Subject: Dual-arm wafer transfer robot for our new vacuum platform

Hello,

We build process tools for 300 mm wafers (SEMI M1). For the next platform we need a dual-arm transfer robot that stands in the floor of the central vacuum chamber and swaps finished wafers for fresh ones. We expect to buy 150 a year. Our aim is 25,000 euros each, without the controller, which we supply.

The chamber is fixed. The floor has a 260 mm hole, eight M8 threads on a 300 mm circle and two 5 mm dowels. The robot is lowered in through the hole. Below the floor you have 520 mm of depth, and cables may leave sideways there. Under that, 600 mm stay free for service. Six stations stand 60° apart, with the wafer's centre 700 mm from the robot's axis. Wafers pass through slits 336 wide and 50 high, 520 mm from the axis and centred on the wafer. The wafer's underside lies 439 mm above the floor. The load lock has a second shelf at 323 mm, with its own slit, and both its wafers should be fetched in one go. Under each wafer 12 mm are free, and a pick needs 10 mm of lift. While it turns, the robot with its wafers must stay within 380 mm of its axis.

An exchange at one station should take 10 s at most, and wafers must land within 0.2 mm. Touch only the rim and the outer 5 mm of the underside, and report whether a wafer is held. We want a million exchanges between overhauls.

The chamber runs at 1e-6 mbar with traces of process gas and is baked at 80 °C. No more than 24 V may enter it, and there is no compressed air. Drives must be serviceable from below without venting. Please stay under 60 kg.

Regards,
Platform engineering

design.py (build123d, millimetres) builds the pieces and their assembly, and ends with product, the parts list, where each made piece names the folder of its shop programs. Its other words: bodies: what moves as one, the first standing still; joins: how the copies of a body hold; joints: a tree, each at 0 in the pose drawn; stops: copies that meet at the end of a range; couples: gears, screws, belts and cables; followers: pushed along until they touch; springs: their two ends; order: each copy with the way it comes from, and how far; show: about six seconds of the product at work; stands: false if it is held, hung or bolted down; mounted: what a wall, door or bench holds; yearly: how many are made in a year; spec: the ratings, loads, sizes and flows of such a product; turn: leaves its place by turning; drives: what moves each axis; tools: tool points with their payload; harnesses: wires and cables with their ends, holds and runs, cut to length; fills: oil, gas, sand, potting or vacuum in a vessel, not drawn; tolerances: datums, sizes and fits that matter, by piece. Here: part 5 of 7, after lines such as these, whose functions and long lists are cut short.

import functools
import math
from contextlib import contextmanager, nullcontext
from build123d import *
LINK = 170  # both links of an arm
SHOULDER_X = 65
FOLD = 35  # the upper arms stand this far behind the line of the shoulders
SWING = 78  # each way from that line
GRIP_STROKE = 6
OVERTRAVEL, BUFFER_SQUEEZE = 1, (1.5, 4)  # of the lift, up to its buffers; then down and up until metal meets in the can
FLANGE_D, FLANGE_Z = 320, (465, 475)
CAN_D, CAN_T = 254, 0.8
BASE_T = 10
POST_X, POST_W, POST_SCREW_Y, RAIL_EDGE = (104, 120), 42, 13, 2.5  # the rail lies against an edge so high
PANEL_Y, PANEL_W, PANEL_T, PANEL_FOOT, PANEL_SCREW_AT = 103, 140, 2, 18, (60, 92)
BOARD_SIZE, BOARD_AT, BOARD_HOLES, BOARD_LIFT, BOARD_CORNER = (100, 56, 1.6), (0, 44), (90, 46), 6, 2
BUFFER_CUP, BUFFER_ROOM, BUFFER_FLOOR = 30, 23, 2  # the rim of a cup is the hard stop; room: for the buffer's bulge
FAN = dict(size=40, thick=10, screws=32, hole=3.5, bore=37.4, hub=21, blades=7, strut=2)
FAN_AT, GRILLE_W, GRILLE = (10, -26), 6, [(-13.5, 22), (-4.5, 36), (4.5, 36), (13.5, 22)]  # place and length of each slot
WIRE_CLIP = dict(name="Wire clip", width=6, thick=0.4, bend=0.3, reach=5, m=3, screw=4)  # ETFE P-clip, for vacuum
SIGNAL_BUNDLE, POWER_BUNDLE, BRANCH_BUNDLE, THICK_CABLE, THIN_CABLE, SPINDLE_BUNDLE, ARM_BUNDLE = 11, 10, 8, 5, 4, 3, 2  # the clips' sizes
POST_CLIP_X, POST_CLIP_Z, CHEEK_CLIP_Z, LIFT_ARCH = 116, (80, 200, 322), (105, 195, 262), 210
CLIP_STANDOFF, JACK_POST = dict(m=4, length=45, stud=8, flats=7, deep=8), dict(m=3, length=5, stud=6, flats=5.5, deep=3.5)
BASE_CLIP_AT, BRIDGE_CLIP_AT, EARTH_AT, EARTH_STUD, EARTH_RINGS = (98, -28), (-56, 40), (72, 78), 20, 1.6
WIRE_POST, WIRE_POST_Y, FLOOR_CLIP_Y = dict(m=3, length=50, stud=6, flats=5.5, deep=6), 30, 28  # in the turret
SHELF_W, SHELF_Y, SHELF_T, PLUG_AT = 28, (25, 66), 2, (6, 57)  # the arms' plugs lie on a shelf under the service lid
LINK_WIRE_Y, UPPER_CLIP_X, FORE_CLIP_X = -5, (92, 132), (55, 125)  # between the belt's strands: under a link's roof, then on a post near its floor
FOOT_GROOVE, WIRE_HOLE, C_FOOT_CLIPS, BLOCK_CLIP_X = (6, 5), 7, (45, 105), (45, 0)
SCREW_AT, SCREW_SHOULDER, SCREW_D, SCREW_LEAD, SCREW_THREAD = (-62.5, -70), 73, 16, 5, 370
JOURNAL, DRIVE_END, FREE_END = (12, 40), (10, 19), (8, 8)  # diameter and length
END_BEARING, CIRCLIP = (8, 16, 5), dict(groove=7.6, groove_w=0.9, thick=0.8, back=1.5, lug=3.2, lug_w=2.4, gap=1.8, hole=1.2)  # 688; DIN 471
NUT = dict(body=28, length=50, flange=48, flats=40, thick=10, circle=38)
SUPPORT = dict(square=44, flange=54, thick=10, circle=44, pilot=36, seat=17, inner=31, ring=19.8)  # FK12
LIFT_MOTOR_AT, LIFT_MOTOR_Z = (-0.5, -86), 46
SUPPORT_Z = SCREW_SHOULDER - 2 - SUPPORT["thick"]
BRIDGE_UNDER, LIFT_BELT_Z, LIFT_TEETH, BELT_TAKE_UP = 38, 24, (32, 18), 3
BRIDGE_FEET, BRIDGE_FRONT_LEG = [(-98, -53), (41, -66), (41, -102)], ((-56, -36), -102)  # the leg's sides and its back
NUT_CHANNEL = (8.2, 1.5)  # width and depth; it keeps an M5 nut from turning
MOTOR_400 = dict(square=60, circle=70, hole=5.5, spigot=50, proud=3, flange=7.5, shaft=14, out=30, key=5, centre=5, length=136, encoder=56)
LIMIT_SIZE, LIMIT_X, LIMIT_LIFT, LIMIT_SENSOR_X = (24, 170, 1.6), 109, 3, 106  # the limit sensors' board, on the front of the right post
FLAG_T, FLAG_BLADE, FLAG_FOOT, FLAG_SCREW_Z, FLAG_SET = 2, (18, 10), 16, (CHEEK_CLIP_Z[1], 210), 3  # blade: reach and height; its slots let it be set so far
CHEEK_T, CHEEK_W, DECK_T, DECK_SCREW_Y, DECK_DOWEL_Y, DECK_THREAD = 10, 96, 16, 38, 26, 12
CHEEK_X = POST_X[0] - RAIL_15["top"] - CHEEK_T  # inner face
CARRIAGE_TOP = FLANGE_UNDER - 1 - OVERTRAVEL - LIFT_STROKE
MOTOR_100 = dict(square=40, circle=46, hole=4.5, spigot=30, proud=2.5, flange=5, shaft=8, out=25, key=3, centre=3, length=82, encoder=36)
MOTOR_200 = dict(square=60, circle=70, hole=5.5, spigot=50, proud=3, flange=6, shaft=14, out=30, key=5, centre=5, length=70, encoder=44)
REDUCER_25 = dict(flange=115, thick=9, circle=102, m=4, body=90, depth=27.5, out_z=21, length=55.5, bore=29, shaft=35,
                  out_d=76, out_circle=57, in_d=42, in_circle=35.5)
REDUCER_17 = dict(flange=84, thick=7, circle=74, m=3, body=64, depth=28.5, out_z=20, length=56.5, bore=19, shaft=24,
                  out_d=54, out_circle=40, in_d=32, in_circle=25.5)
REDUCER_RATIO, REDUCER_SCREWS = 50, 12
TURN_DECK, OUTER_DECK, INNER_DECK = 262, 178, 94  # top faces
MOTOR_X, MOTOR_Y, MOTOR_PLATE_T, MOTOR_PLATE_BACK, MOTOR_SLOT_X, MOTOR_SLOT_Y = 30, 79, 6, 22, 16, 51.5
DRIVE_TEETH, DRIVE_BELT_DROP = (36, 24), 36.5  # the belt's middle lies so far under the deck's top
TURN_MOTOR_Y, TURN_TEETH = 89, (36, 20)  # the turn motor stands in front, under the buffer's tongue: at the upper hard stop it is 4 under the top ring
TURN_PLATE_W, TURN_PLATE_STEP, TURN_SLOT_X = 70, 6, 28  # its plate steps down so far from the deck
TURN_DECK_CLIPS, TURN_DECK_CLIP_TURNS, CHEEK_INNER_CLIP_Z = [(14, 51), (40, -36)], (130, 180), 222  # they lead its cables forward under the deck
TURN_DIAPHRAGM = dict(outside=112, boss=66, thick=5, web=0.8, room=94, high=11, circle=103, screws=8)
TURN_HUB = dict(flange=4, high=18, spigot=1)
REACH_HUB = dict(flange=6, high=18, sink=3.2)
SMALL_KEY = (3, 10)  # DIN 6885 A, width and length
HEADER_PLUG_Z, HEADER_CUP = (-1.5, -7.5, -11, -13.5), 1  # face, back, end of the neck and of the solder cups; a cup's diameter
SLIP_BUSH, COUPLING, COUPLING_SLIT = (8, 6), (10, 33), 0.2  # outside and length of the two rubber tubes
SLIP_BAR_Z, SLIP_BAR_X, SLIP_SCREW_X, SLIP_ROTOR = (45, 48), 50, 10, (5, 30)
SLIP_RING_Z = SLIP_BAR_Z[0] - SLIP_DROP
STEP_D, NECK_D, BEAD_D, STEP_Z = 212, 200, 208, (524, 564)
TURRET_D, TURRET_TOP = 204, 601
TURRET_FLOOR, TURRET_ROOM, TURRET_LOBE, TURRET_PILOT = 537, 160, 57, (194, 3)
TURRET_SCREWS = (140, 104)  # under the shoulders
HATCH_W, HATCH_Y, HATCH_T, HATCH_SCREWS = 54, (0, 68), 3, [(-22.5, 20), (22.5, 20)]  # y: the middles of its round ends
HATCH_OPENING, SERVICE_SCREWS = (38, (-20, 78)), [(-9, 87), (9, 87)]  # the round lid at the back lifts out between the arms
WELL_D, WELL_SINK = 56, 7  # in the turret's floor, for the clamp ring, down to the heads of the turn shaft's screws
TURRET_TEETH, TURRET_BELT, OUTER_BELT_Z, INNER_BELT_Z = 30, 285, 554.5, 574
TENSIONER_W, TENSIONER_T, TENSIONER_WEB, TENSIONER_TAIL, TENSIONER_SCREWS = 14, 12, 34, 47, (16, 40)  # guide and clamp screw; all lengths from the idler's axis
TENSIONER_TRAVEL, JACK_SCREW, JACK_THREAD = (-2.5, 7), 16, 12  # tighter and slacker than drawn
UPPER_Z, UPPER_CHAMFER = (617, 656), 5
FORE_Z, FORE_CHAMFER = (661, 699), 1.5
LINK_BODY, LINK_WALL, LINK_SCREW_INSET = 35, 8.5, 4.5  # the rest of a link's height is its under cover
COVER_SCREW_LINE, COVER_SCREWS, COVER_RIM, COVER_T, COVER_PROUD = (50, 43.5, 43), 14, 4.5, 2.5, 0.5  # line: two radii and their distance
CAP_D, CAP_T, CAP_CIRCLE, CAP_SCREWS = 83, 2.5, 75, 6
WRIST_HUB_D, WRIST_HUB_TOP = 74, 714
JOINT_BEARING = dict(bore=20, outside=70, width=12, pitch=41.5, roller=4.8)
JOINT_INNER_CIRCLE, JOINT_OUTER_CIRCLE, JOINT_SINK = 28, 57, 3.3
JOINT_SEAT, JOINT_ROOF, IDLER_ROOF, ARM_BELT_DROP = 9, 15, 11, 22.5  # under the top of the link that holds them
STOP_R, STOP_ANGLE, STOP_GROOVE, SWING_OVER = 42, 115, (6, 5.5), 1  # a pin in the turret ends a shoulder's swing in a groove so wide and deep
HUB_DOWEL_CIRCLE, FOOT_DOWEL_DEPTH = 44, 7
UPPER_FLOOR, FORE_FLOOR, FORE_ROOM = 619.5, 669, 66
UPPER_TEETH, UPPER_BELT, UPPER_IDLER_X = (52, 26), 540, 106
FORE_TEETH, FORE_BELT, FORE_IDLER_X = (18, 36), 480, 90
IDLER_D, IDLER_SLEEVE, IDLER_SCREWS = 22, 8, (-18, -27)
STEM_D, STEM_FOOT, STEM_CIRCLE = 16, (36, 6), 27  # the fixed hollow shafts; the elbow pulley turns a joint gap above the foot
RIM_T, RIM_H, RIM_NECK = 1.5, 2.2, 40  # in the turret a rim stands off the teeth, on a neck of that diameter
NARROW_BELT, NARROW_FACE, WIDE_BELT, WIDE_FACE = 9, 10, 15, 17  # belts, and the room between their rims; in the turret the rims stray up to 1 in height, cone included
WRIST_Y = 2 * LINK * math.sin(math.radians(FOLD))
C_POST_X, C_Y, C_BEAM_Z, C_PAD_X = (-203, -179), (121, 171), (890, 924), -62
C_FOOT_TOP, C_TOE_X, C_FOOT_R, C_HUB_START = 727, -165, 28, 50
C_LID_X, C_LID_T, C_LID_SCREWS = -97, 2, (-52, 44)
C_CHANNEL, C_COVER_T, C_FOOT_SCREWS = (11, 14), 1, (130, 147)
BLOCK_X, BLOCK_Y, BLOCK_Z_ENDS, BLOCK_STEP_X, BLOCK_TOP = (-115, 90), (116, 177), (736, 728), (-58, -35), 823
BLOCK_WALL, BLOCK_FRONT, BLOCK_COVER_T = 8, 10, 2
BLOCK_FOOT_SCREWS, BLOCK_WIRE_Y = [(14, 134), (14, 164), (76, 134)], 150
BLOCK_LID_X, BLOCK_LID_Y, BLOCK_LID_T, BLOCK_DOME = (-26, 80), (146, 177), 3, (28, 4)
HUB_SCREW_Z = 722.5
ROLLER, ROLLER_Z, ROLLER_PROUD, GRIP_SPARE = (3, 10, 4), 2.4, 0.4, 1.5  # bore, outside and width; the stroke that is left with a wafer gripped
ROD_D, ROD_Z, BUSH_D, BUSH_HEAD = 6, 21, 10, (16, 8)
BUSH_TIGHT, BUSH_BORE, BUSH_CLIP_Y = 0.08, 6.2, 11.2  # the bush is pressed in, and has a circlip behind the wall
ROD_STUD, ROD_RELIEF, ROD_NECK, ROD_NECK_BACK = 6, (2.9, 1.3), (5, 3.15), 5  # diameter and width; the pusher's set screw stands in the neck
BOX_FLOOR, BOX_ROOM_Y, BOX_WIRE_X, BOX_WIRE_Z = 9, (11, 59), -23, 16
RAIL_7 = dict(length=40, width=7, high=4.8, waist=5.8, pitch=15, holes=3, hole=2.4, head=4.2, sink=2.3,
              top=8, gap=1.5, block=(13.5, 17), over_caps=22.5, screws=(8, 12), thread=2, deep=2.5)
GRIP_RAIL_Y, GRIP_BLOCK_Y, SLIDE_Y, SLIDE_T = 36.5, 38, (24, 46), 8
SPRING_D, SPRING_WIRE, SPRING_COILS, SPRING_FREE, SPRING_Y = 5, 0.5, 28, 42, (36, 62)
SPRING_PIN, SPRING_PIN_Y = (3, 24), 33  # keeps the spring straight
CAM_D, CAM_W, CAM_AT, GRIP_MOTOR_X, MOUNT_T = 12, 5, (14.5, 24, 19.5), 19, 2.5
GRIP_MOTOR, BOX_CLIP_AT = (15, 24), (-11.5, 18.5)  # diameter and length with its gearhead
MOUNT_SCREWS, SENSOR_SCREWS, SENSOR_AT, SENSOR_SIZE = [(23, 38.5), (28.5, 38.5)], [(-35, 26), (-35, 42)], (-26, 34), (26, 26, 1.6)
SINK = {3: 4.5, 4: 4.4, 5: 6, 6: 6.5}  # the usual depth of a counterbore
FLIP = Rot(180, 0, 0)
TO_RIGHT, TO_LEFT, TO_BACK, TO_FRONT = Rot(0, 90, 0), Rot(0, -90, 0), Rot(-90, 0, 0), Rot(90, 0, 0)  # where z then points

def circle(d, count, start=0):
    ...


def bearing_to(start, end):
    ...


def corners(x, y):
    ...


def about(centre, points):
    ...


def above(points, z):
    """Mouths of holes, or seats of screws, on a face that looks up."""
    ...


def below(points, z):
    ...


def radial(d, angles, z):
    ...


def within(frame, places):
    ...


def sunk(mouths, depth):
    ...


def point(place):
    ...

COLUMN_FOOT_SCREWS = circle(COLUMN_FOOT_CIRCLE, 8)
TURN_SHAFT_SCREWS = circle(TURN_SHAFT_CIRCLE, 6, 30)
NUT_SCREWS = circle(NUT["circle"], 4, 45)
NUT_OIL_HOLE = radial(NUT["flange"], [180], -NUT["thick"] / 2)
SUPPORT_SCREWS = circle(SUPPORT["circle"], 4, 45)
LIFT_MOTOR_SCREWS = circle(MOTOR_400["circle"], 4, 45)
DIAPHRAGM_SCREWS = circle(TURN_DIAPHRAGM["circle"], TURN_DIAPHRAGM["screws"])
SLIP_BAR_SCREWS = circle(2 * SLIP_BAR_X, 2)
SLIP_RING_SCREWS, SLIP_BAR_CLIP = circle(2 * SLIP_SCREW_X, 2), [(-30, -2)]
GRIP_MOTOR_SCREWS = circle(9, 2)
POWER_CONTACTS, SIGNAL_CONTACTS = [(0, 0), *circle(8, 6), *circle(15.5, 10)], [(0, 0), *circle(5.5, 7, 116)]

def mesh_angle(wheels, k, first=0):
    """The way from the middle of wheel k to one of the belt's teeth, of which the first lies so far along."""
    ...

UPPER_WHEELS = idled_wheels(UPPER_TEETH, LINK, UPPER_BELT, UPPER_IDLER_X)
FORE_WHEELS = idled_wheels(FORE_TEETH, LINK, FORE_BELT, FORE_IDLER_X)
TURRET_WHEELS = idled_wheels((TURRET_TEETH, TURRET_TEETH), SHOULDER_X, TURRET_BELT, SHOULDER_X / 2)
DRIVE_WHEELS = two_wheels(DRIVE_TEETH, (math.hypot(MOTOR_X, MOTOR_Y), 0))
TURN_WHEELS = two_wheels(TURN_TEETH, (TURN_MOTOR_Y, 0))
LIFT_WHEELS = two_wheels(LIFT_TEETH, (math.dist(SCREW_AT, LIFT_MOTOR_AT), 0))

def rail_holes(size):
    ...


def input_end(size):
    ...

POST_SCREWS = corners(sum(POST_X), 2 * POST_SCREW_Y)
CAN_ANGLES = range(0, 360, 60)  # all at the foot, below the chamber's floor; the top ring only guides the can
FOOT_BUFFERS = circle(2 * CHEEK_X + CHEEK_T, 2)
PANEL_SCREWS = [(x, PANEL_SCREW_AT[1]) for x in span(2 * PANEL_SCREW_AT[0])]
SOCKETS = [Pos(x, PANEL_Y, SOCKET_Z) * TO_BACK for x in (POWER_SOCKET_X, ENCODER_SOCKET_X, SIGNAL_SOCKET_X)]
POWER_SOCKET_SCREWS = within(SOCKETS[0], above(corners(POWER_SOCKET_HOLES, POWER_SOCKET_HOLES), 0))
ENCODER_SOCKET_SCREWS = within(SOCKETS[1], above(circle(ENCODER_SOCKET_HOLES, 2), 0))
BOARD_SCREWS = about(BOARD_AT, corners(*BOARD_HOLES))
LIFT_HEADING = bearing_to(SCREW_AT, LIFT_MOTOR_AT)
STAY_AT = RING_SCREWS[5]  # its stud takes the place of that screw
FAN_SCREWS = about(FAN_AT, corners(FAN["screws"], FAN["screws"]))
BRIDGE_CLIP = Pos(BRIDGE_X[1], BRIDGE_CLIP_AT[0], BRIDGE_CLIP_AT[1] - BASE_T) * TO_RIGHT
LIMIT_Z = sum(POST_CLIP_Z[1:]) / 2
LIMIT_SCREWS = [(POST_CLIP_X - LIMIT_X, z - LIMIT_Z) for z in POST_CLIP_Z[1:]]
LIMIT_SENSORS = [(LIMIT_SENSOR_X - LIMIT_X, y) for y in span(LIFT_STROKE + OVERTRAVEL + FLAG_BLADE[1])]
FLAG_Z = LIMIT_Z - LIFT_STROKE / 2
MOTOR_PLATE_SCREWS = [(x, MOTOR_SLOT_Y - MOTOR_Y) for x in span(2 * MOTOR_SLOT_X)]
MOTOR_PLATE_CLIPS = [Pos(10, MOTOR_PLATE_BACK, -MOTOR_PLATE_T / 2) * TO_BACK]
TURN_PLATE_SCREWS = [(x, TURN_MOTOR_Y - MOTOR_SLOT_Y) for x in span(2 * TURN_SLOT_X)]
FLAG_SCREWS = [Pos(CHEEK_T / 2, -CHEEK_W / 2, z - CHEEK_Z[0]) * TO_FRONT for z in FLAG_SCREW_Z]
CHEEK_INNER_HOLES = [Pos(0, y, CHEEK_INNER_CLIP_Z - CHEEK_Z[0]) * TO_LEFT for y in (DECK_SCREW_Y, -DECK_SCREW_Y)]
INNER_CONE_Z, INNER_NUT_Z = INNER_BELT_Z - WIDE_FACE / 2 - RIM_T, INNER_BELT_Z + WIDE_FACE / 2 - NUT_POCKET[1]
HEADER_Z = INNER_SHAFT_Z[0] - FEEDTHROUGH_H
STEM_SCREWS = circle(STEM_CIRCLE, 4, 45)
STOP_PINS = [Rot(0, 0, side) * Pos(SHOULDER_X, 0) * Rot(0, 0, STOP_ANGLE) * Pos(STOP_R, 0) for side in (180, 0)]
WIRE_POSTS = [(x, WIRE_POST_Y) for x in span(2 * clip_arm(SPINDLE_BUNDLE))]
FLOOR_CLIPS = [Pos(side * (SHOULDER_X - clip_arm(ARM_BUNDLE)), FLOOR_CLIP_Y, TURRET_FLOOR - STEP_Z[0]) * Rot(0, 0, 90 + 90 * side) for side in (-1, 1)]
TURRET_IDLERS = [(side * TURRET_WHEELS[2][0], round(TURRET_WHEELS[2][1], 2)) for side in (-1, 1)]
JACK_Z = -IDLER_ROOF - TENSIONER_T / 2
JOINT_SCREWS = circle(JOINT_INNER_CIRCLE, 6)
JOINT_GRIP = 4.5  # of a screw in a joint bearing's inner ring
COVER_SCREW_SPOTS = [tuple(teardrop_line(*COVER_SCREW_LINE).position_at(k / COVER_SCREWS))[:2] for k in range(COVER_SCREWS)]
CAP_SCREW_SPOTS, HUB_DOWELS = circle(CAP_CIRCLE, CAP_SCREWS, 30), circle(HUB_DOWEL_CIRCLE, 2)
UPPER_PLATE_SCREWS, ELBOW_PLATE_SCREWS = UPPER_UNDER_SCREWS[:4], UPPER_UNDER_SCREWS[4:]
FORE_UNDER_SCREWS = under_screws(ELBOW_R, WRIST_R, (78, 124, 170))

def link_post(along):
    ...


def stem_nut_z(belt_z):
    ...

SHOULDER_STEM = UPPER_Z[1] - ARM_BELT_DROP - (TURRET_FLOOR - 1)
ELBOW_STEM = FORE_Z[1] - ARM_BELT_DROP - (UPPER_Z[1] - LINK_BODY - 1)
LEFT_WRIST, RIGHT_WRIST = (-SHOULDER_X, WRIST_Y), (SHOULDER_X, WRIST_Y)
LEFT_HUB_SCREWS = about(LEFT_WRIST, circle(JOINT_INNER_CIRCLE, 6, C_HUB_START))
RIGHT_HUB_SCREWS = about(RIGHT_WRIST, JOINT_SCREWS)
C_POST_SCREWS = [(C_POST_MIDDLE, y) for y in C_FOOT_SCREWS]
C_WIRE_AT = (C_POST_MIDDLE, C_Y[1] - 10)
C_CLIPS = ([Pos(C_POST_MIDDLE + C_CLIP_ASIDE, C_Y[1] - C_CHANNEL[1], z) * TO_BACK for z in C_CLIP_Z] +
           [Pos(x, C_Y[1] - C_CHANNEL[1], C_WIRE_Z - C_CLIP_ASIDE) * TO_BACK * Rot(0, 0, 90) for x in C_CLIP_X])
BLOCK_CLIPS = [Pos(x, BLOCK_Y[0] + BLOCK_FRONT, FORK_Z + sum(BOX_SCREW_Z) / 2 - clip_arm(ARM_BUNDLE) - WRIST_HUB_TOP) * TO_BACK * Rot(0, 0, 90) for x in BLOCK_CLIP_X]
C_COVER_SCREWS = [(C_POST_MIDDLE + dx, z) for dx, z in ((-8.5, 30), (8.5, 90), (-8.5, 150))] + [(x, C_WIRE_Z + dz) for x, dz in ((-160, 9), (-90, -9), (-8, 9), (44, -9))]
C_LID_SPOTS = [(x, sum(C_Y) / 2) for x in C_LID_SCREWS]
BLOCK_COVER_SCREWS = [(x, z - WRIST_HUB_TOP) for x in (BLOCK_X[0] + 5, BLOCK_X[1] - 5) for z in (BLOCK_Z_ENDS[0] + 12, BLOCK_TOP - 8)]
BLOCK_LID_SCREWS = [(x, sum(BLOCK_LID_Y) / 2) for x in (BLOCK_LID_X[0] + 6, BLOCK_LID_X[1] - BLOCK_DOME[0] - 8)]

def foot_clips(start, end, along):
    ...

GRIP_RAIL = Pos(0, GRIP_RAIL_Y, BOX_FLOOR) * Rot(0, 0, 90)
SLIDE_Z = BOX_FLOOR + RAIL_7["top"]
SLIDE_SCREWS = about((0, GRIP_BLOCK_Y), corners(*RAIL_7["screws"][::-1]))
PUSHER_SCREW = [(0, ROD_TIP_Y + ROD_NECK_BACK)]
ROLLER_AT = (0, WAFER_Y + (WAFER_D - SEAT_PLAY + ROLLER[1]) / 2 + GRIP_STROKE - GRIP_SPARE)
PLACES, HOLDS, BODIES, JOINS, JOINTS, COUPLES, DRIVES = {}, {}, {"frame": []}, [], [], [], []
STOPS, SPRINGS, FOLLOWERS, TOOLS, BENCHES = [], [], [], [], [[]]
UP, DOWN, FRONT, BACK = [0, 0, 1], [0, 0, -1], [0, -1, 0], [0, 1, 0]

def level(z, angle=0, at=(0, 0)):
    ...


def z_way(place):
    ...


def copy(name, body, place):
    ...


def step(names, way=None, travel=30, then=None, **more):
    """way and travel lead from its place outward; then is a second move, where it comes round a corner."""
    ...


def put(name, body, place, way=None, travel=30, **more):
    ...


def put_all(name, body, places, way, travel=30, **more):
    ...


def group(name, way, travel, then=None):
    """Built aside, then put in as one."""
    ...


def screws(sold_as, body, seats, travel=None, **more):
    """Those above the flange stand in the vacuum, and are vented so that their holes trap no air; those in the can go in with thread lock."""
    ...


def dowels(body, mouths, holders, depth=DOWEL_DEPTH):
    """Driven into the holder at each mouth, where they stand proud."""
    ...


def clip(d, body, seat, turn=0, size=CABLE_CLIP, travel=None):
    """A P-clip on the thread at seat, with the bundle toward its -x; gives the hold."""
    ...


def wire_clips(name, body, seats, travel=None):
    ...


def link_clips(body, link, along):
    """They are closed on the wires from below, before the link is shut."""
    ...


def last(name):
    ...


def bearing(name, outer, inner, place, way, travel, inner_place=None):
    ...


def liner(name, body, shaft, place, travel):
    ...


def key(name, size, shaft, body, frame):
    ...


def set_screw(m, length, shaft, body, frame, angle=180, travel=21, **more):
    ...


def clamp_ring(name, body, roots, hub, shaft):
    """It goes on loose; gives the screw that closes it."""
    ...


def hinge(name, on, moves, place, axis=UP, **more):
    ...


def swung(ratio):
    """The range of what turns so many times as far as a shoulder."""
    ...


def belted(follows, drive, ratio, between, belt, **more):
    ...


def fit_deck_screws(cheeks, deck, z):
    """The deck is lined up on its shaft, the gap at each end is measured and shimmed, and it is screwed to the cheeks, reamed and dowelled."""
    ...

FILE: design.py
def fit_reducer(name, kind, size, z, groove, joint, body):
    """A hollow reducer on a deck whose top is z; gives the pulley on its input, which has a groove at that angle."""
    deck, m, wave, wave_frame = level(z), size["m"], name + " input", level(z, groove)
    _, output, shaft_in = step([copy(kind + " reducer housing", "carriage", deck), copy(kind + " reducer output", body, deck),
                                copy(kind + " reducer input", wave, wave_frame)], UP, 40)
    screws(f"ISO4762 M{m}x{4 * m}", "carriage", above(circle(size["circle"], REDUCER_SCREWS), z + size["thick"]))
    large = put(kind + " input pulley", wave, wave_frame * Pos(0, 0, -DRIVE_BELT_DROP), DOWN)
    under = -DRIVE_BELT_DROP - NARROW_FACE / 2
    screws(f"ISO4762 M3x{input_end(size) - under + 4:g}", wave, within(wave_frame, below(circle(size["in_circle"], 6), under)))
    hinge(wave, "carriage", wave, deck)
    # all three reducers stand on the carriage, so those of the reach run with the turn as well as with their own shaft
    COUPLES.append({"follows": wave, "drive": joint, "ratio": -REDUCER_RATIO, "between": [shaft_in, output], "unit": True})
    return large


def fit_motor(kind, size, rotor, face, wheel, screw, set_length):
    """A servo motor on its plate, and its pulley at wheel; gives the motor's two copies."""
    shaft = wheel * level(wheel.position.Z - face.position.Z, -90)
    motor = step([copy(kind + " motor case", "carriage", face), copy(kind + " motor shaft", rotor, shaft)], UP, 35)
    screws("ISO4762 " + screw, "carriage", within(face, below(circle(size["circle"], 4, 45), -size["flange"])))
    put(kind + " motor pulley", rotor, wheel, DOWN)
    set_screw(3, set_length, size["shaft"], rotor, wheel)
    hinge(rotor, "carriage", rotor, face)
    return motor


def fit_turn_drive():
    """Gives the motor's two copies and the screw of the hub's clamp."""
    output, belt_z, at, heading = TURN_DECK + REDUCER_25["out_z"], TURN_DECK - DRIVE_BELT_DROP, (0, -TURN_MOTOR_Y), -90
    rim, plate = output + TURN_DIAPHRAGM["high"], level(TURN_DECK - DECK_T, 0, at)
    large = fit_reducer("turn", "Turn", REDUCER_25, TURN_DECK, heading + mesh_angle(TURN_WHEELS, 0), "turn", "turret")
    put("Turn diaphragm", "turret", level(output), UP)
    screws("ISO4762 M4x10", "turret", above(circle(REDUCER_25["out_circle"], REDUCER_SCREWS), output + TURN_DIAPHRAGM["thick"]))
    hub = put("Turn hub", "turret", level(rim), UP)
    screws("ISO4762 M4x10", "turret", above(DIAPHRAGM_SCREWS, rim + TURN_HUB["flange"]))
    clamp = clamp_ring("Turn", "turret", level(rim + TURN_HUB["flange"], 180), hub, "Turn shaft-1")
    with group("turn motor", FRONT, 30):
        put("Turn motor plate", "carriage", plate)
        wheel = level(belt_z, heading + mesh_angle(TURN_WHEELS, 1), at) * FLIP
        motor = fit_motor("Turn", MOTOR_200, "turn motor", plate * level(-TURN_PLATE_STEP, 90) * FLIP, wheel, "M5x12", 4)
    screws("ISO4762 M4x12", "carriage", within(plate, below(TURN_PLATE_SCREWS, -MOTOR_PLATE_T)))
    belt = put("Turn belt", "carriage", level(belt_z, heading), in_place="wound")
    belted("turn motor", "turn input", TURN_TEETH[0] / TURN_TEETH[1], [last("Turn motor pulley"), large], belt)
    return motor, clamp


def fit_reach_drive(name, shaft, z, side):
    """On a deck whose top is z; gives the motor's two copies and the screw of the hub's clamp."""
    body, rotor, at = shaft.lower() + " shaft", name + " motor", (side * MOTOR_X, MOTOR_Y)
    output, belt_z, heading, plate = z + REDUCER_17["out_z"], z - DRIVE_BELT_DROP, bearing_to((0, 0), at), level(z - DECK_T, 0, at)
    large = fit_reducer(name, "Reach", REDUCER_17, z, heading + mesh_angle(DRIVE_WHEELS, 0), body, body)
    hub = put(shaft + " reach hub", body, level(output), UP)
    screws("ISO4762 M3x6", body, above(circle(REDUCER_17["out_circle"], REDUCER_SCREWS), output + REACH_HUB["flange"] - REACH_HUB["sink"]))
    clamp = clamp_ring(shaft, body, level(output + REACH_HUB["flange"]), hub, shaft + " reach shaft-1")
    with group(rotor, BACK, 30):
        put("Motor plate", "carriage", plate)
        wheel = level(belt_z, heading + mesh_angle(DRIVE_WHEELS, 1), at) * FLIP
        motor = fit_motor("Drive", MOTOR_100, rotor, plate * Rot(0, 180, 0), wheel, "M4x10", 8)
    screws("ISO4762 M4x12", "carriage", within(plate, below(MOTOR_PLATE_SCREWS, -MOTOR_PLATE_T)))
    belt = put("Drive belt", "carriage", level(belt_z, heading), in_place="wound")
    belted(rotor, name + " input", DRIVE_TEETH[0] / DRIVE_TEETH[1], [last("Drive motor pulley"), large], belt)
    return motor, clamp

def fit_carriage(cheeks):
    put("Carriage top", "carriage", level(CARRIAGE_TOP), DOWN, 335)
    screws("ISO4762 M5x30", "carriage", below(COLUMN_FOOT_SCREWS, CARRIAGE_TOP - DECK_T))
    fit_deck_screws(cheeks, "Carriage top", CARRIAGE_TOP)
    with group("turn drive", DOWN, 335):
        put("Turn deck", "carriage", level(TURN_DECK))
        motor, clamp = fit_turn_drive()
    fit_deck_screws(cheeks, "Turn deck", TURN_DECK)
    screws(*clamp)  # last, so that the diaphragm lies flat
    # 0.64 N m through 36 to 20 is 1.12 at the reducer, whose seals and grease take 0.6; the rest through 50 to 1 at 85 %, less 2 for the fluid seal
    # and the main bearing. The servo drive's current limit sets the peak
    DRIVES.append({"joint": "turn", "by": motor, "rated": 20, "peak": 50, "speed": 180, "brake": False})
    for name, deck, z, side, arm in (("Outer", "Middle deck", OUTER_DECK, -1, "left"), ("Inner", "Lower deck", INNER_DECK, 1, "right")):
        with group(arm + " reach drive", DOWN, z + 60):
            put(deck, "carriage", level(z))
            motor, clamp = fit_reach_drive(arm + " reach", name, z, side)
        fit_deck_screws(cheeks, deck, z)
        screws(*clamp)  # with the shaft pushed up against its bearing; from then on the hub holds its height
        # after the reducer's own drag of 0.27 N m, motor and gearing give 8 and 50 N m; the servo drive's current is limited to what the turret belt bears
        DRIVES.append({"joint": arm + " shoulder", "by": motor, "rated": 6.4, "peak": 12, "speed": 240, "brake": False, "with": "turn"})


def fit_slip_ring():
    """It plugs on from the air side, so it is changed without venting. On the bench the rotor's leads are soldered to the plug, the inner three first,
    and sleeved; only then is the slit rubber tube sprung round them and glued shut. It turns the rotor and keeps the shaft's run-out off its bearings."""
    (z0, top), tube_end = SLIP_BAR_Z, level(HEADER_Z + HEADER_PLUG_Z[1] - COUPLING[1])
    put_all("Slip ring spacer", "carriage", above(SLIP_BAR_SCREWS, top), DOWN)
    with group("slip ring", DOWN, 55):
        put("Slip ring bar", "carriage", level(z0))
        put_all("Stator spacer", "carriage", above(SLIP_RING_SCREWS, SLIP_RING_Z), DOWN)
        _, rotor = step([copy("Slip ring stator", "carriage", level(SLIP_RING_Z)), copy("Slip ring rotor", "inner shaft", level(SLIP_RING_Z + 4))], DOWN, 40)
        screws("ISO4762 M3x20", "carriage", below(SLIP_RING_SCREWS, SLIP_RING_Z - 2))
        bush = put("Slip ring bush", "inner shaft", tube_end, UP, 10)
        plug = put("Header plug", "inner shaft", level(HEADER_Z), UP, 10)
        tube = put("Slip ring coupling", "inner shaft", tube_end, BACK, 15)
        HOLDS["slip ring bar"] = clip(THICK_CABLE, "carriage", *below(SLIP_BAR_CLIP, z0), 90, WIRE_CLIP)
    screws("ISO4762 M3x40", "carriage", below(SLIP_BAR_SCREWS, z0))
    JOINS.extend([[rotor, bush, "glue"], [bush, tube, "glue"], [tube, plug, "glue"], [plug, "Header pins-1", "press"]])


def fit_lift_drive():
    shoulder, wheel = (level(z, LIFT_HEADING + mesh_angle(LIFT_WHEELS, 0), SCREW_AT) for z in (SCREW_SHOULDER, LIFT_BELT_Z))
    support = level(SCREW_SHOULDER - SUPPORT["inner"], 0, SCREW_AT) * FLIP
    put("Lift bridge", "frame", level(BASE_T))
    bearing("Screw support", "frame", "lift screw", support, UP, 30)
    screws("ISO4762 M4x20", "frame", above(about(SCREW_AT, SUPPORT_SCREWS), SUPPORT_Z + SUPPORT["thick"]))
    pair = step([copy("Ball screw", "lift screw", shoulder), copy("Ball nut", "carriage", level(OUTER_DECK - DECK_T, 0, SCREW_AT))], UP, 65)
    put_all("Grease nipple", "carriage", within(PLACES["Ball nut"][0], NUT_OIL_HOLE), [-1, 0, 0], 10)
    bearing("Screw end bearing", "frame", "lift screw", shoulder * Pos(0, 0, SCREW_THREAD), UP, 12)
    JOINS.append([put("Circlip", "lift screw", shoulder * Pos(0, 0, SCREW_THREAD + END_BEARING[2]), UP, 6), pair[0], "snap"])
    put("Screw lock nut", "lift screw", support, DOWN, 35)
    key("Small key", SMALL_KEY, DRIVE_END[0], "lift screw", wheel)
    face = level(LIFT_MOTOR_Z, 90, LIFT_MOTOR_AT) * FLIP
    pinion = level(LIFT_BELT_Z, LIFT_HEADING + mesh_angle(LIFT_WHEELS, 1), LIFT_MOTOR_AT) * FLIP
    motor = step([copy("Lift motor case", "frame", face), copy("Lift motor shaft", "lift motor", pinion * level(LIFT_BELT_Z - LIFT_MOTOR_Z, -90))], UP, 35)
    screws("ISO4762 M5x20", "frame", within(face, below(LIFT_MOTOR_SCREWS, -MOTOR_400["flange"])))
    put_all("Nut M5", "frame", [level(BRIDGE_UNDER + NUT_CHANNEL[1], LIFT_HEADING, at) * FLIP for at in about(LIFT_MOTOR_AT, LIFT_MOTOR_SCREWS)], DOWN)
    with group("lift belt", DOWN, 30):  # both flanged pulleys are laid in the belt, and go on their shafts together
        large = put("Screw pulley", "lift screw", wheel)
        set_screw(3, 8, DRIVE_END[0], "lift screw", wheel, travel=23)
        small = put("Lift motor pulley", "lift motor", pinion, DOWN)
        set_screw(3, 4, MOTOR_400["shaft"], "lift motor", pinion, travel=10, then=[0, 0, -30])
        belt = put("Lift belt", "frame", level(LIFT_BELT_Z, LIFT_HEADING, SCREW_AT), in_place="wound")
    hinge("lift screw", "frame", "lift screw", shoulder)
    hinge("lift motor", "frame", "lift motor", face)
    COUPLES.append({"follows": "lift screw", "drive": "lift", "ratio": -360 / SCREW_LEAD, "between": pair, "unit": True})
    belted("lift motor", "lift screw", LIFT_TEETH[0] / LIFT_TEETH[1], [small, large], belt)
    # 1.27 and 3.8 N m through 32 to 18 and a lead of 5, at 88 %. The air pushes the bellows up with 1650 N; less the weight, that is 0.5 N m on the brake
    DRIVES.append({"joint": "lift", "by": motor, "rated": 2490, "peak": 7400, "speed": 100, "brake": True})


def fit_connector_panel():
    power, encoder, signal = SOCKETS
    put("Connector panel", "frame", Pos(0, PANEL_Y, BASE_T))
    shell, insert = (copy("Power socket" + part, "frame", power) for part in ("", " insert"))
    pins = [copy("Power socket contact", "frame", place) for place in within(power, above(POWER_CONTACTS, 0))]
    step([shell, insert, *pins], BACK, 45)
    JOINS.extend([part, insert, "glue"] for part in (shell, *pins))  # bonded, as sold
    put("Encoder socket", "frame", encoder, BACK, 45)
    screws("ISO4762 M3x8", "frame", sunk(POWER_SOCKET_SCREWS, -3), travel=35)
    put_all("Jack post", "frame", sunk(ENCODER_SOCKET_SCREWS, -1), BACK, 35)
    put_all("Nut M3", "frame", [seat * FLIP for seat in sunk(POWER_SOCKET_SCREWS, PANEL_T)], FRONT, 15)
    shell, insert, contacts = step([copy("Signal socket" + part, "frame", signal) for part in ("", " insert", " contacts")], BACK, 45)
    put("Signal socket nut", "frame", signal, FRONT, 18)
    JOINS.extend([[insert, shell, "glue"], [contacts, insert, "glue"]])  # potted, as sold


def fit_fan():
    place = level(BASE_T, 0, FAN_AT)
    fan = step([copy("Fan frame", "frame", place), copy("Fan rotor", "fan", place)], UP)
    screws("ISO4762 M3x16", "frame", above(FAN_SCREWS, BASE_T + FAN["thick"]))
    hinge("fan", "frame", "fan", place)
    DRIVES.append({"joint": "fan", "by": fan, "rated": 0.0006, "peak": 0.001, "speed": 36000, "brake": False})


def fit_base():
    with group("base", DOWN, 350):
        put("Base plate", "frame", level(0))
        put_all("Buffer cup", "frame", above(FOOT_BUFFERS, BASE_T), UP)
        buffers = put_all("Buffer", "frame", above(FOOT_BUFFERS, BASE_T + BUFFER_FLOOR), UP)
        fit_fan()
        with group("lift drive", UP, 30):
            fit_lift_drive()
        screws("ISO4762 M5x16", "frame", below(BRIDGE_FEET, SINK[5]))
        put("Earth stud", "frame", level(2 + EARTH_STUD, 0, EARTH_AT), UP)
        for z in (BASE_T, BASE_T + 3.2 + EARTH_RINGS):
            put("Nut M4", "frame", level(z, 0, EARTH_AT), UP)
        HOLDS["lift motor"] = clip(THICK_CABLE, "frame", level(BASE_T, 0, BASE_CLIP_AT))
        HOLDS["lift bridge"] = clip(THIN_CABLE, "frame", level(BASE_T) * BRIDGE_CLIP, 105)
        put_all("Board spacer", "frame", above(BOARD_SCREWS, BASE_T), UP)
        put("Interface board", "frame", level(BASE_T + BOARD_LIFT, 0, BOARD_AT), UP)
        screws("ISO4762 M3x16", "frame", above(BOARD_SCREWS, BASE_T + BOARD_LIFT + BOARD_SIZE[2]))
        with group("connector panel", BACK, 50):
            fit_connector_panel()
        screws("ISO7380 M4x8", "frame", above(PANEL_SCREWS, BASE_T + PANEL_T))
    screws("ISO4762 M6x16", "frame", below(POST_SCREWS, SINK[6]))
    screws("ISO4762 M5x50", "frame", below([STAY_AT], SINK[5]))
    screws("ISO4762 M5x25", "carriage", below(about(SCREW_AT, NUT_SCREWS), OUTER_DECK - DECK_T - NUT["thick"]))  # tightened with the carriage run up
    STOPS.append({"joint": "lift", "at": -OVERTRAVEL, "between": ["Cheek-1", buffers[0]]})


def fit_limit_sensors(cheek):
    post = Pos(LIMIT_X, -POST_W / 2, LIMIT_Z) * TO_FRONT
    board = post * Pos(0, 0, LIMIT_LIFT)
    put_all("Limit spacer", "frame", within(post, above(LIMIT_SCREWS, 0)), FRONT)
    with group("limit sensors", FRONT, 30):
        holder = put("Limit sensor board", "frame", board)
        JOINS.extend([sensor, holder, "solder"] for sensor in put_all("Fork sensor", "frame", within(board, above(LIMIT_SENSORS, LIMIT_SIZE[2])), FRONT))
    screws("ISO7380 M4x12", "frame", within(board, above(LIMIT_SCREWS, LIMIT_SIZE[2])))
    put("Limit flag", "carriage", Pos(0, -CHEEK_W / 2, FLAG_Z), FRONT)
    screws("ISO7380 M4x8", "carriage", within(cheek, sunk(FLAG_SCREWS, -FLAG_T)))
    HOLDS["limit post"] = clip(THIN_CABLE, "frame", Pos(POST_CLIP_X, -POST_W / 2, POST_CLIP_Z[0]) * TO_FRONT)


def fit_cable_clips(cheek):
    for name, side, on_post, on_cheek in (("power", 1, POWER_BUNDLE, (THIN_CABLE, THIN_CABLE, POWER_BUNDLE)),
                                          ("signal", -1, SIGNAL_BUNDLE, (THICK_CABLE, BRANCH_BUNDLE, SIGNAL_BUNDLE))):
        for k, z in enumerate(POST_CLIP_Z):
            HOLDS[f"{name} post {k + 1}"] = clip(on_post, "frame", Pos(side * POST_CLIP_X, POST_W / 2, z) * TO_BACK, 90 - 90 * side)
        for k, (z, d) in enumerate(zip(CHEEK_CLIP_Z, on_cheek)):
            seat = Pos(side * (CHEEK_X + CHEEK_T / 2), CHEEK_W / 2, z) * TO_BACK
            put("Clip standoff", "carriage", seat, BACK, 10)
            HOLDS[f"{name} cheek {k + 1}"] = clip(d, "carriage", seat * Pos(0, 0, CLIP_STANDOFF["length"]), 90 - 90 * side)
    HOLDS["left plate"] = clip(BRANCH_BUNDLE, "carriage", PLACES["Motor plate"][0] * MOTOR_PLATE_CLIPS[0], -90)
    for k, (on_cheek, on_deck) in enumerate(zip(within(cheek, CHEEK_INNER_HOLES), below(TURN_DECK_CLIPS, TURN_DECK - DECK_T))):
        HOLDS[f"inner cheek {k + 1}"] = clip(THIN_CABLE, "carriage", on_cheek, 180 * k)
        HOLDS[f"turn deck {k + 1}"] = clip(THIN_CABLE, "carriage", on_deck, TURN_DECK_CLIP_TURNS[k])


def fit_can():
    put("Can", "frame", level(0), DOWN, FLANGE_Z[0])
    screws("ISO7380 M4x8", "frame", radial(CAN_D, CAN_ANGLES, BASE_T / 2))


def arm_frames(side):
    """Upper arm, forearm and wrist hub of the left (-1) or right (1) arm."""
    heading = 90 - side * (90 - FOLD)
    upper = level(UPPER_Z[1], heading, (side * SHOULDER_X, 0))
    fore = upper * Pos(LINK, 0, FORE_Z[1] - UPPER_Z[1]) * Rot(0, 0, 180 - 2 * heading)
    return upper, fore, level(WRIST_HUB_TOP, C_HUB_START if side < 0 else 0, (side * SHOULDER_X, WRIST_Y))


def fit_joint(roof, child, holder, body, pulley, belt_z, screw, from_above=False):
    """A joint bearing in the roof of holder, and the pulley under it, which turns with child. from_above: the two go in as one."""
    seat = roof * Pos(0, 0, -JOINT_SEAT) * Rot(0, 0, 30)
    ring = child * Pos(0, 0, seat.position.Z - child.position.Z)
    with group(pulley.lower(), UP, 105) if from_above else nullcontext():
        bearing("Joint bearing", holder, body, seat, None if from_above else UP, 15, ring)
        wheel = put(pulley, body, ring * Pos(0, 0, belt_z - ring.position.Z), DOWN, 35)
        screws(f"ISO4762 M3x{screw}", body, within(ring, below(JOINT_SCREWS, JOINT_GRIP - screw)))
    screws("ISO4762 M3x14", holder, within(seat, above(circle(JOINT_OUTER_CIRCLE, 6), JOINT_BEARING["width"] - JOINT_SINK)))
    return wheel


def shoulder_stem(side):
    """Its wire channel opens to the back, clear of the belts."""
    return level(TURRET_FLOOR - 1, -90, (side * SHOULDER_X, 0))


def fit_tensioner(arm, side, belt_z, belt):
    (x, y), idler = TURRET_IDLERS[side > 0], arm + " turret idler"
    roller = Pos(x, y, belt_z - WIDE_FACE / 2 - 0.5)
    put(arm.title() + " tensioner", "turret", Pos(x, y, TURRET_TOP - IDLER_ROOF), DOWN)
    put("Guide screw", "turret", Pos(x, y + TENSIONER_SCREWS[0], TURRET_TOP - IDLER_ROOF), UP, 20)
    bearing("Turret idler", idler, "turret", roller, DOWN, 30, roller * Pos(0, 0, -0.5))
    screws("ISO4762 M5x25", "turret", within(roller, below([(0, 0)], -0.5)))
    hinge(idler, "turret", idler, roller)
    belted(idler, arm + " shoulder", round(-side * TURRET_WHEELS[1][2] / TURRET_WHEELS[2][2], 2), [BODIES[idler][0], arm.title() + " shoulder pulley-1"], belt,
           crossed=True)


def tension_turret_belts():
    """From behind, with both arms on."""
    screws(f"ISO4026 M4x{JACK_SCREW}", "turret", [Pos(x, y + TENSIONER_TAIL + JACK_SCREW, TURRET_TOP + JACK_Z) * TO_BACK for x, y in TURRET_IDLERS], travel=32)
    screws("ISO4762 M4x16", "turret", above([(x, y + TENSIONER_SCREWS[1]) for x, y in TURRET_IDLERS], TURRET_TOP - SINK[4]), travel=70)
    put("Service lid", "turret", level(TURRET_TOP), UP, 65)
    screws("ISO10642 M3x8", "turret", above(SERVICE_SCREWS, TURRET_TOP))


def fit_turret():
    """The turret goes on without its pulleys. Each belt is then set round its shaft through the open roof, and its pulley is lowered into it."""
    with group("stepped column", UP, 60):
        put("Stepped column", "turret", level(STEP_Z[0]))
        stems = [shoulder_stem(side) for side in (-1, 1)]
        for shaft, stem in zip(put_all("Shoulder shaft", "turret", stems, UP, 35), stems):
            liner("Shoulder", "turret", shaft, stem * Pos(0, 0, STEM_FOOT[1]), 110)
        screws("ISO4762 M3x14", "turret", [seat for stem in stems for seat in within(stem, below(STEM_SCREWS, STEP_Z[0] + SINK[3] - stem.position.Z))])
    screws("ISO4762 M5x12", "turret", above(TURN_SHAFT_SCREWS, TURRET_FLOOR - WELL_SINK))
    with group("outer centre pulley", UP, 50):
        outer = put("Outer centre pulley", "outer shaft", level(OUTER_BELT_Z))
        screws(*clamp_ring("Pulley", "outer shaft", level(OUTER_BELT_Z - WIDE_FACE / 2 - RIM_T, 180) * FLIP, outer, "Outer reach shaft-1"))
    trains = [("left", -1, OUTER_BELT_Z, 40, "outer shaft", outer, put("Turret belt", "turret", level(OUTER_BELT_Z) * Rot(0, 180, 0), in_place="wound"))]
    inner = put("Inner centre pulley", "inner shaft", level(INNER_BELT_Z), UP, 40)
    put("Inner shaft nut", "inner shaft", level(INNER_NUT_Z), UP)
    JOINS.append([inner, "Inner reach shaft-1", "press"])
    trains.append(("right", 1, INNER_BELT_Z, 25, "inner shaft", inner, put("Turret belt", "turret", level(INNER_BELT_Z), in_place="wound")))
    column, shelf = level(STEP_Z[0]), TURRET_FLOOR + WIRE_POST["length"]
    put_all("Wire post", "turret", above(WIRE_POSTS, TURRET_FLOOR), UP)
    put("Plug shelf", "turret", level(shelf), UP)
    screws("ISO7380 M3x6", "turret", above(WIRE_POSTS[:1], shelf + SHELF_T))
    hold = clip(SPINDLE_BUNDLE, "turret", *above(WIRE_POSTS[1:], shelf + SHELF_T), size=WIRE_CLIP | {"screw": 8})
    HOLDS["wire post"] = hold | {"after": hold["by"]}
    for arm, seat in zip(("left", "right"), FLOOR_CLIPS):
        wire_clips(arm + " turret floor", "turret", [column * seat])
    with group("turret", UP, 105):
        turret = put("Turret", "turret", level(TURRET_TOP))
        for k, (arm, mouth) in enumerate(zip(("left", "right"), within(level(TURRET_TOP), STOP_PINS))):
            dowels("turret", [mouth], [turret])
            STOPS.extend({"joint": arm + " shoulder", "at": FOLD + way * (SWING + SWING_OVER), "between": [f"Upper arm-{k + 1}", last("Dowel")]} for way in (-1, 1))
        for arm, side, z, *_, belt in trains:
            fit_tensioner(arm, side, z, belt)
    screws("ISO4762 M5x40", "turret", above(corners(*TURRET_SCREWS), TURRET_TOP - SINK[5]))
    for arm, side, z, screw, body, centre, belt in trains:
        roof = level(TURRET_TOP, 0, (side * SHOULDER_X, 0))
        wheel = fit_joint(roof, arm_frames(side)[0], "turret", arm + " upper arm", arm.title() + " shoulder pulley", z, screw, from_above=True)
        belted(body, arm + " shoulder", -side, [centre, wheel], belt)
    put("Turret lid", "turret", level(TURRET_TOP), UP, 50)
    screws("ISO10642 M3x8", "turret", above(HATCH_SCREWS, TURRET_TOP))


def fit_link(name, body, link, clips, child, child_body, joint, ratio, pulley):
    """A link with the bearing and pulley of its tip and its slack belt; it stays open below."""
    with group(body, UP, 50):
        put(name, body, link)
        belt = put(name + " belt", body, link * Pos(0, 0, -ARM_BELT_DROP), in_place="wound")
        wheel = fit_joint(link * Pos(LINK, 0, 0), child, body, child_body, pulley, link.position.Z - ARM_BELT_DROP, 20)
        put("Link post", body, link * link_post(clips), DOWN)
    hinge(joint, body, child_body, child, range=swung(ratio))
    return wheel, belt


def fit_idler(body, link, wheels, joint, wheel, belt):
    """It goes in when the belt lies on both pulleys, and is pushed up to the belt's tension and screwed tight."""
    bracket, idler = link * Pos(*wheels[2][:2], -IDLER_ROOF), body + " idler"
    roller = bracket * Pos(0, 0, IDLER_ROOF - ARM_BELT_DROP - NARROW_FACE / 2)
    with group(idler, DOWN, 30):
        put("Idler bracket", body, bracket)
        bearing("Idler", idler, body, roller, DOWN, 20, roller * Pos(0, 0, -0.5))
        screws("ISO7380 M4x16", body, within(roller, below([(0, 0)], -0.5)))
    screws("ISO7380 M3x10", body, within(bracket, below([(0, y) for y in IDLER_SCREWS], IDLER_ROOF - JOINT_ROOF)), travel=32)
    hinge(idler, body, idler, roller)
    belted(idler, joint, round(wheels[1][2] / wheels[2][2], 2), [BODIES[idler][0], wheel], belt, crossed=True)


def fit_fixed_pulley(name, body, place):
    """The arm is held straight on a jig while the nut draws the pulley onto its cone."""
    wheel = put(name, body, place, UP)
    put("Pulley nut", body, place * Pos(0, 0, stem_nut_z(0)), UP)
    JOINS.append([wheel, wheel.replace("fixed pulley", "shaft"), "press"])
    return wheel


def outward(link, travel=LINK):
    return [round(travel * v, 1) for v in z_way(link * TO_RIGHT)]


def fit_arm(arm, side):
    """The belts turn the elbow back twice as far as the shoulder, and the wrist half as far as the elbow: the hand runs straight."""
    upper, fore, hub = arm_frames(side)
    upper_arm, forearm, hand, shoulder, elbow, wrist = (f"{arm} {word}" for word in ("upper arm", "forearm", "hand", "shoulder", "elbow", "wrist"))
    hinge(shoulder, "turret", upper_arm, upper, [0, 0, -side], range=swung(1))
    stem, under = upper * Pos(LINK, 0, -LINK_BODY - 1), UPPER_Z[0] - UPPER_Z[1]
    wheel, belt = fit_link("Upper arm", upper_arm, upper, UPPER_CLIP_X, fore, forearm, elbow, 2 * side, "Elbow pulley")
    screws("ISO4762 M3x16", upper_arm, within(upper, above(JOINT_SCREWS, UPPER_FLOOR - SINK[3] - UPPER_Z[1])))
    sun = fit_fixed_pulley("Shoulder fixed pulley", "turret", shoulder_stem(side) * Pos(0, 0, SHOULDER_STEM))
    belted(elbow, shoulder, side * UPPER_TEETH[0] / UPPER_TEETH[1], [wheel, sun], belt)
    fit_idler(upper_arm, upper, UPPER_WHEELS, elbow, wheel, belt)
    link_clips(upper_arm, upper, UPPER_CLIP_X)
    with group(arm + " elbow plate", DOWN, 75):
        put("Elbow plate", upper_arm, upper * Pos(0, 0, -LINK_BODY))
        liner("Elbow", upper_arm, put("Elbow shaft", upper_arm, stem, UP), stem * Pos(0, 0, STEM_FOOT[1]), 70)
        screws("ISO10642 M3x8", upper_arm, within(upper, below(about((LINK, 0), STEM_SCREWS), under)))
    screws("ISO10642 M3x10", upper_arm, within(upper, below(ELBOW_PLATE_SCREWS, under)))
    put("Upper arm plate", upper_arm, upper * Pos(0, 0, -LINK_BODY), DOWN, 6, then=outward(upper))
    screws("ISO10642 M3x10", upper_arm, within(upper, below(UPPER_PLATE_SCREWS, under)))
    put("Upper arm cover", upper_arm, upper * Pos(0, 0, COVER_PROUD), UP)
    screws("ISO4762 M3x8", upper_arm, within(upper, above(COVER_SCREW_SPOTS, COVER_PROUD)))
    wheel, belt = fit_link("Forearm", forearm, fore, FORE_CLIP_X, hub, hand, wrist, -side, "Wrist pulley")
    screws("ISO4762 M3x10", forearm, within(fore, above(JOINT_SCREWS, FORE_FLOOR - SINK[3] - FORE_Z[1])))  # the belt's free loop is folded back for the key
    sun = fit_fixed_pulley("Elbow fixed pulley", upper_arm, stem * Pos(0, 0, ELBOW_STEM))
    belted(wrist, elbow, -FORE_TEETH[0] / FORE_TEETH[1], [wheel, sun], belt)
    fit_idler(forearm, fore, FORE_WHEELS, wrist, wheel, belt)
    link_clips(forearm, fore, FORE_CLIP_X)
    put("Forearm cover", forearm, fore * Pos(0, 0, -LINK_BODY), DOWN, 2, then=outward(fore, 70))
    screws("ISO10642 M3x8", forearm, within(fore, below(FORE_UNDER_SCREWS, FORE_Z[0] - FORE_Z[1])))
    put("Elbow cap", forearm, fore, UP)
    screws("ISO4762 M3x8", forearm, within(fore, above(CAP_SCREW_SPOTS, CAP_T)))
    with group(arm + " wrist hub", UP, 30):  # its dowels are pressed in on the bench, never over the joint bearings
        dowels(hand, within(hub, above(HUB_DOWELS, 0)), [put("Wrist hub", hand, hub)] * 2)


def fit_offset_block(body):
    zero = level(WRIST_HUB_TOP)
    with group("offset block", UP, FOOT_DOWEL_DEPTH + 5, [0, 130, 0]):
        put("Offset block", body, zero)
        put("Offset block lid", body, level(BLOCK_TOP), UP)
        screws("ISO10642 M3x8", body, above(BLOCK_LID_SCREWS, BLOCK_TOP + BLOCK_LID_T))
        put("Offset foot", body, zero, DOWN)
        screws("ISO4762 M5x16", body, within(zero, below(BLOCK_FOOT_SCREWS, SINK[5])))
    screws("ISO4762 M3x25", body, above(RIGHT_HUB_SCREWS, HUB_SCREW_Z))
    wire_clips("block wall", body, within(zero, BLOCK_CLIPS))


def fit_c_bracket(body):
    """The clips under its foot are a size wide: the wires slide through them as it is lowered. Gives their middles."""
    zero = level(WRIST_HUB_TOP)
    with group("C-bracket", UP, 30):
        put("C-bracket", body, zero)
        put("C-bracket foot", body, zero, DOWN)
        guides = [clip(SPINDLE_BUNDLE, body, seat, size=WIRE_CLIP)["at"] for seat in within(zero, foot_clips(LEFT_WRIST, C_WIRE_AT, C_FOOT_CLIPS))]
        screws("ISO4762 M6x20", body, within(zero, below(C_POST_SCREWS, SINK[6])))
    screws("ISO4762 M3x25", body, above(LEFT_HUB_SCREWS, HUB_SCREW_Z))
    wire_clips("channel", body, within(zero, C_CLIPS))
    return guides


def fit_bracket_covers():
    """They go on when the wires are in and the forks are level."""
    zero = level(WRIST_HUB_TOP)
    put("Offset block cover", "right hand", zero * Pos(0, BLOCK_Y[1], 0), BACK)
    screws("ISO7380 M3x8", "right hand", [zero * Pos(x, BLOCK_Y[1] + BLOCK_COVER_T, z) * TO_BACK for x, z in BLOCK_COVER_SCREWS])
    put("C-bracket cover", "left hand", zero * Pos(0, C_Y[1], 0), BACK)
    screws("ISO7380 M3x6", "left hand", [zero * Pos(x, C_Y[1] + C_COVER_T, z) * TO_BACK for x, z in C_COVER_SCREWS])
    put("C-bracket lid", "left hand", level(C_BEAM_Z[1]), UP)
    screws("ISO4762 M3x8", "left hand", above(C_LID_SPOTS, C_BEAM_Z[1] + C_LID_T))

def fit_gripper(name, body, hand):
    """A spring grips the wafer; the cam draws the pusher back, as drawn."""
    slide, cam, roller = name + " grip", name + " grip cam", name + " nose roller"
    rail = hand * GRIP_RAIL
    _, block = step([copy("Grip rail", body, rail), copy("Grip rail block", slide, rail * Pos(GRIP_BLOCK_Y - GRIP_RAIL_Y, 0, 0))], UP)
    first, *others = within(rail, above(rail_holes(RAIL_7), RAIL_7["high"] - RAIL_7["sink"]))
    screws("ISO4762 M2x6", body, [first])
    screws("ISO4762 M2x6", body, others, aside={block: [0, -RAIL_7["pitch"], 0]})
    put_all("Sensor spacer", body, within(hand, above(SENSOR_SCREWS, BOX_FLOOR)), UP)
    put("Grip sensor board", body, hand * Pos(*SENSOR_AT, BOX_FLOOR + 3), UP)
    screws("ISO4762 M3x8", body, within(hand, above(SENSOR_SCREWS, BOX_FLOOR + 3 + SENSOR_SIZE[2])))
    bush = put("Rod bush", body, hand * Pos(0, 0, ROD_Z) * TO_FRONT, FRONT)
    JOINS.append([put("Bush circlip", body, hand * Pos(0, BUSH_CLIP_Y, ROD_Z) * TO_BACK, BACK, 8, then=[0, 0, 30]), bush, "snap"])
    near, far = (hand * Pos(0, y, ROD_Z) for y in SPRING_Y)
    with group(slide, UP, 30):
        runner = put("Grip slide", slide, hand)
        pin = put("Guide pin", slide, hand * Pos(0, SPRING_PIN_Y, ROD_Z) * TO_BACK, BACK)
        spring = put("Grip spring", body, near * TO_BACK, BACK)
    screws("ISO4762 M2x10", slide, within(hand, above(SLIDE_SCREWS, SLIDE_Z + SLIDE_T)))
    put("Push rod", slide, hand * Pos(0, SLIDE_Y[0], ROD_Z) * TO_FRONT, FRONT, 40)
    with group(name + " pusher", FRONT, 30):
        axle = hand * Pos(*ROLLER_AT, ROLLER_Z)
        put("Pusher", slide, hand)
        bearing("Nose roller", roller, slide, axle, UP, 10, axle * Pos(0, 0, -ROLLER_PROUD))
        screws("ISO7380 M3x8", slide, [axle * Pos(0, 0, ROLLER[2] + ROLLER_PROUD)])
    hinge(roller, slide, roller, axle)
    screws("ISO4026 M3x8", slide, within(hand, below(PUSHER_SCREW, ROD_Z - ROD_NECK[0] / 2 - 8)), travel=21)
    face = hand * Pos(GRIP_MOTOR_X, *CAM_AT[1:]) * TO_LEFT
    with group(name + " grip motor", UP, 30):
        put("Grip motor mount", body, hand)
        motor = step([copy("Grip motor case", body, face), copy("Grip motor shaft", cam, face)], [1, 0, 0], 15)
        screws("ISO4762 M1.6x4", body, within(face, above(GRIP_MOTOR_SCREWS, MOUNT_T)))
        eccentric = put("Grip cam", cam, hand * Pos(*CAM_AT) * TO_LEFT, [-1, 0, 0], 10)
    screws("ISO4762 M2x8", body, within(hand, above(MOUNT_SCREWS, BOX_FLOOR + 3)))
    wire_clips(name + " box floor", body, [hand * Pos(*BOX_CLIP_AT, BOX_FLOOR) * Rot(0, 0, 90)])
    JOINS.extend([[pin, runner, "press"], [eccentric, motor[1], "press"], [bush, last("Wrist box"), "press"]])
    hinge(cam, body, cam, face, [1, 0, 0], range=[0, 360])
    JOINTS.append({"name": slide, "type": "slide", "on": body, "moves": slide, "at": point(near), "axis": FRONT, "range": [0, GRIP_STROKE]})
    FOLLOWERS.append({"joint": slide, "between": [runner, eccentric], "toward": 1})
    SPRINGS.append({"copy": spring, "from": [slide, point(near)], "to": [body, point(far)]})
    # 1.8 and 2.5 mN m through 36 to 1 at 70 %; the spring asks 0.02 N m
    DRIVES.append({"joint": cam, "by": motor, "rated": 0.045, "peak": 0.063, "speed": 360, "brake": False})
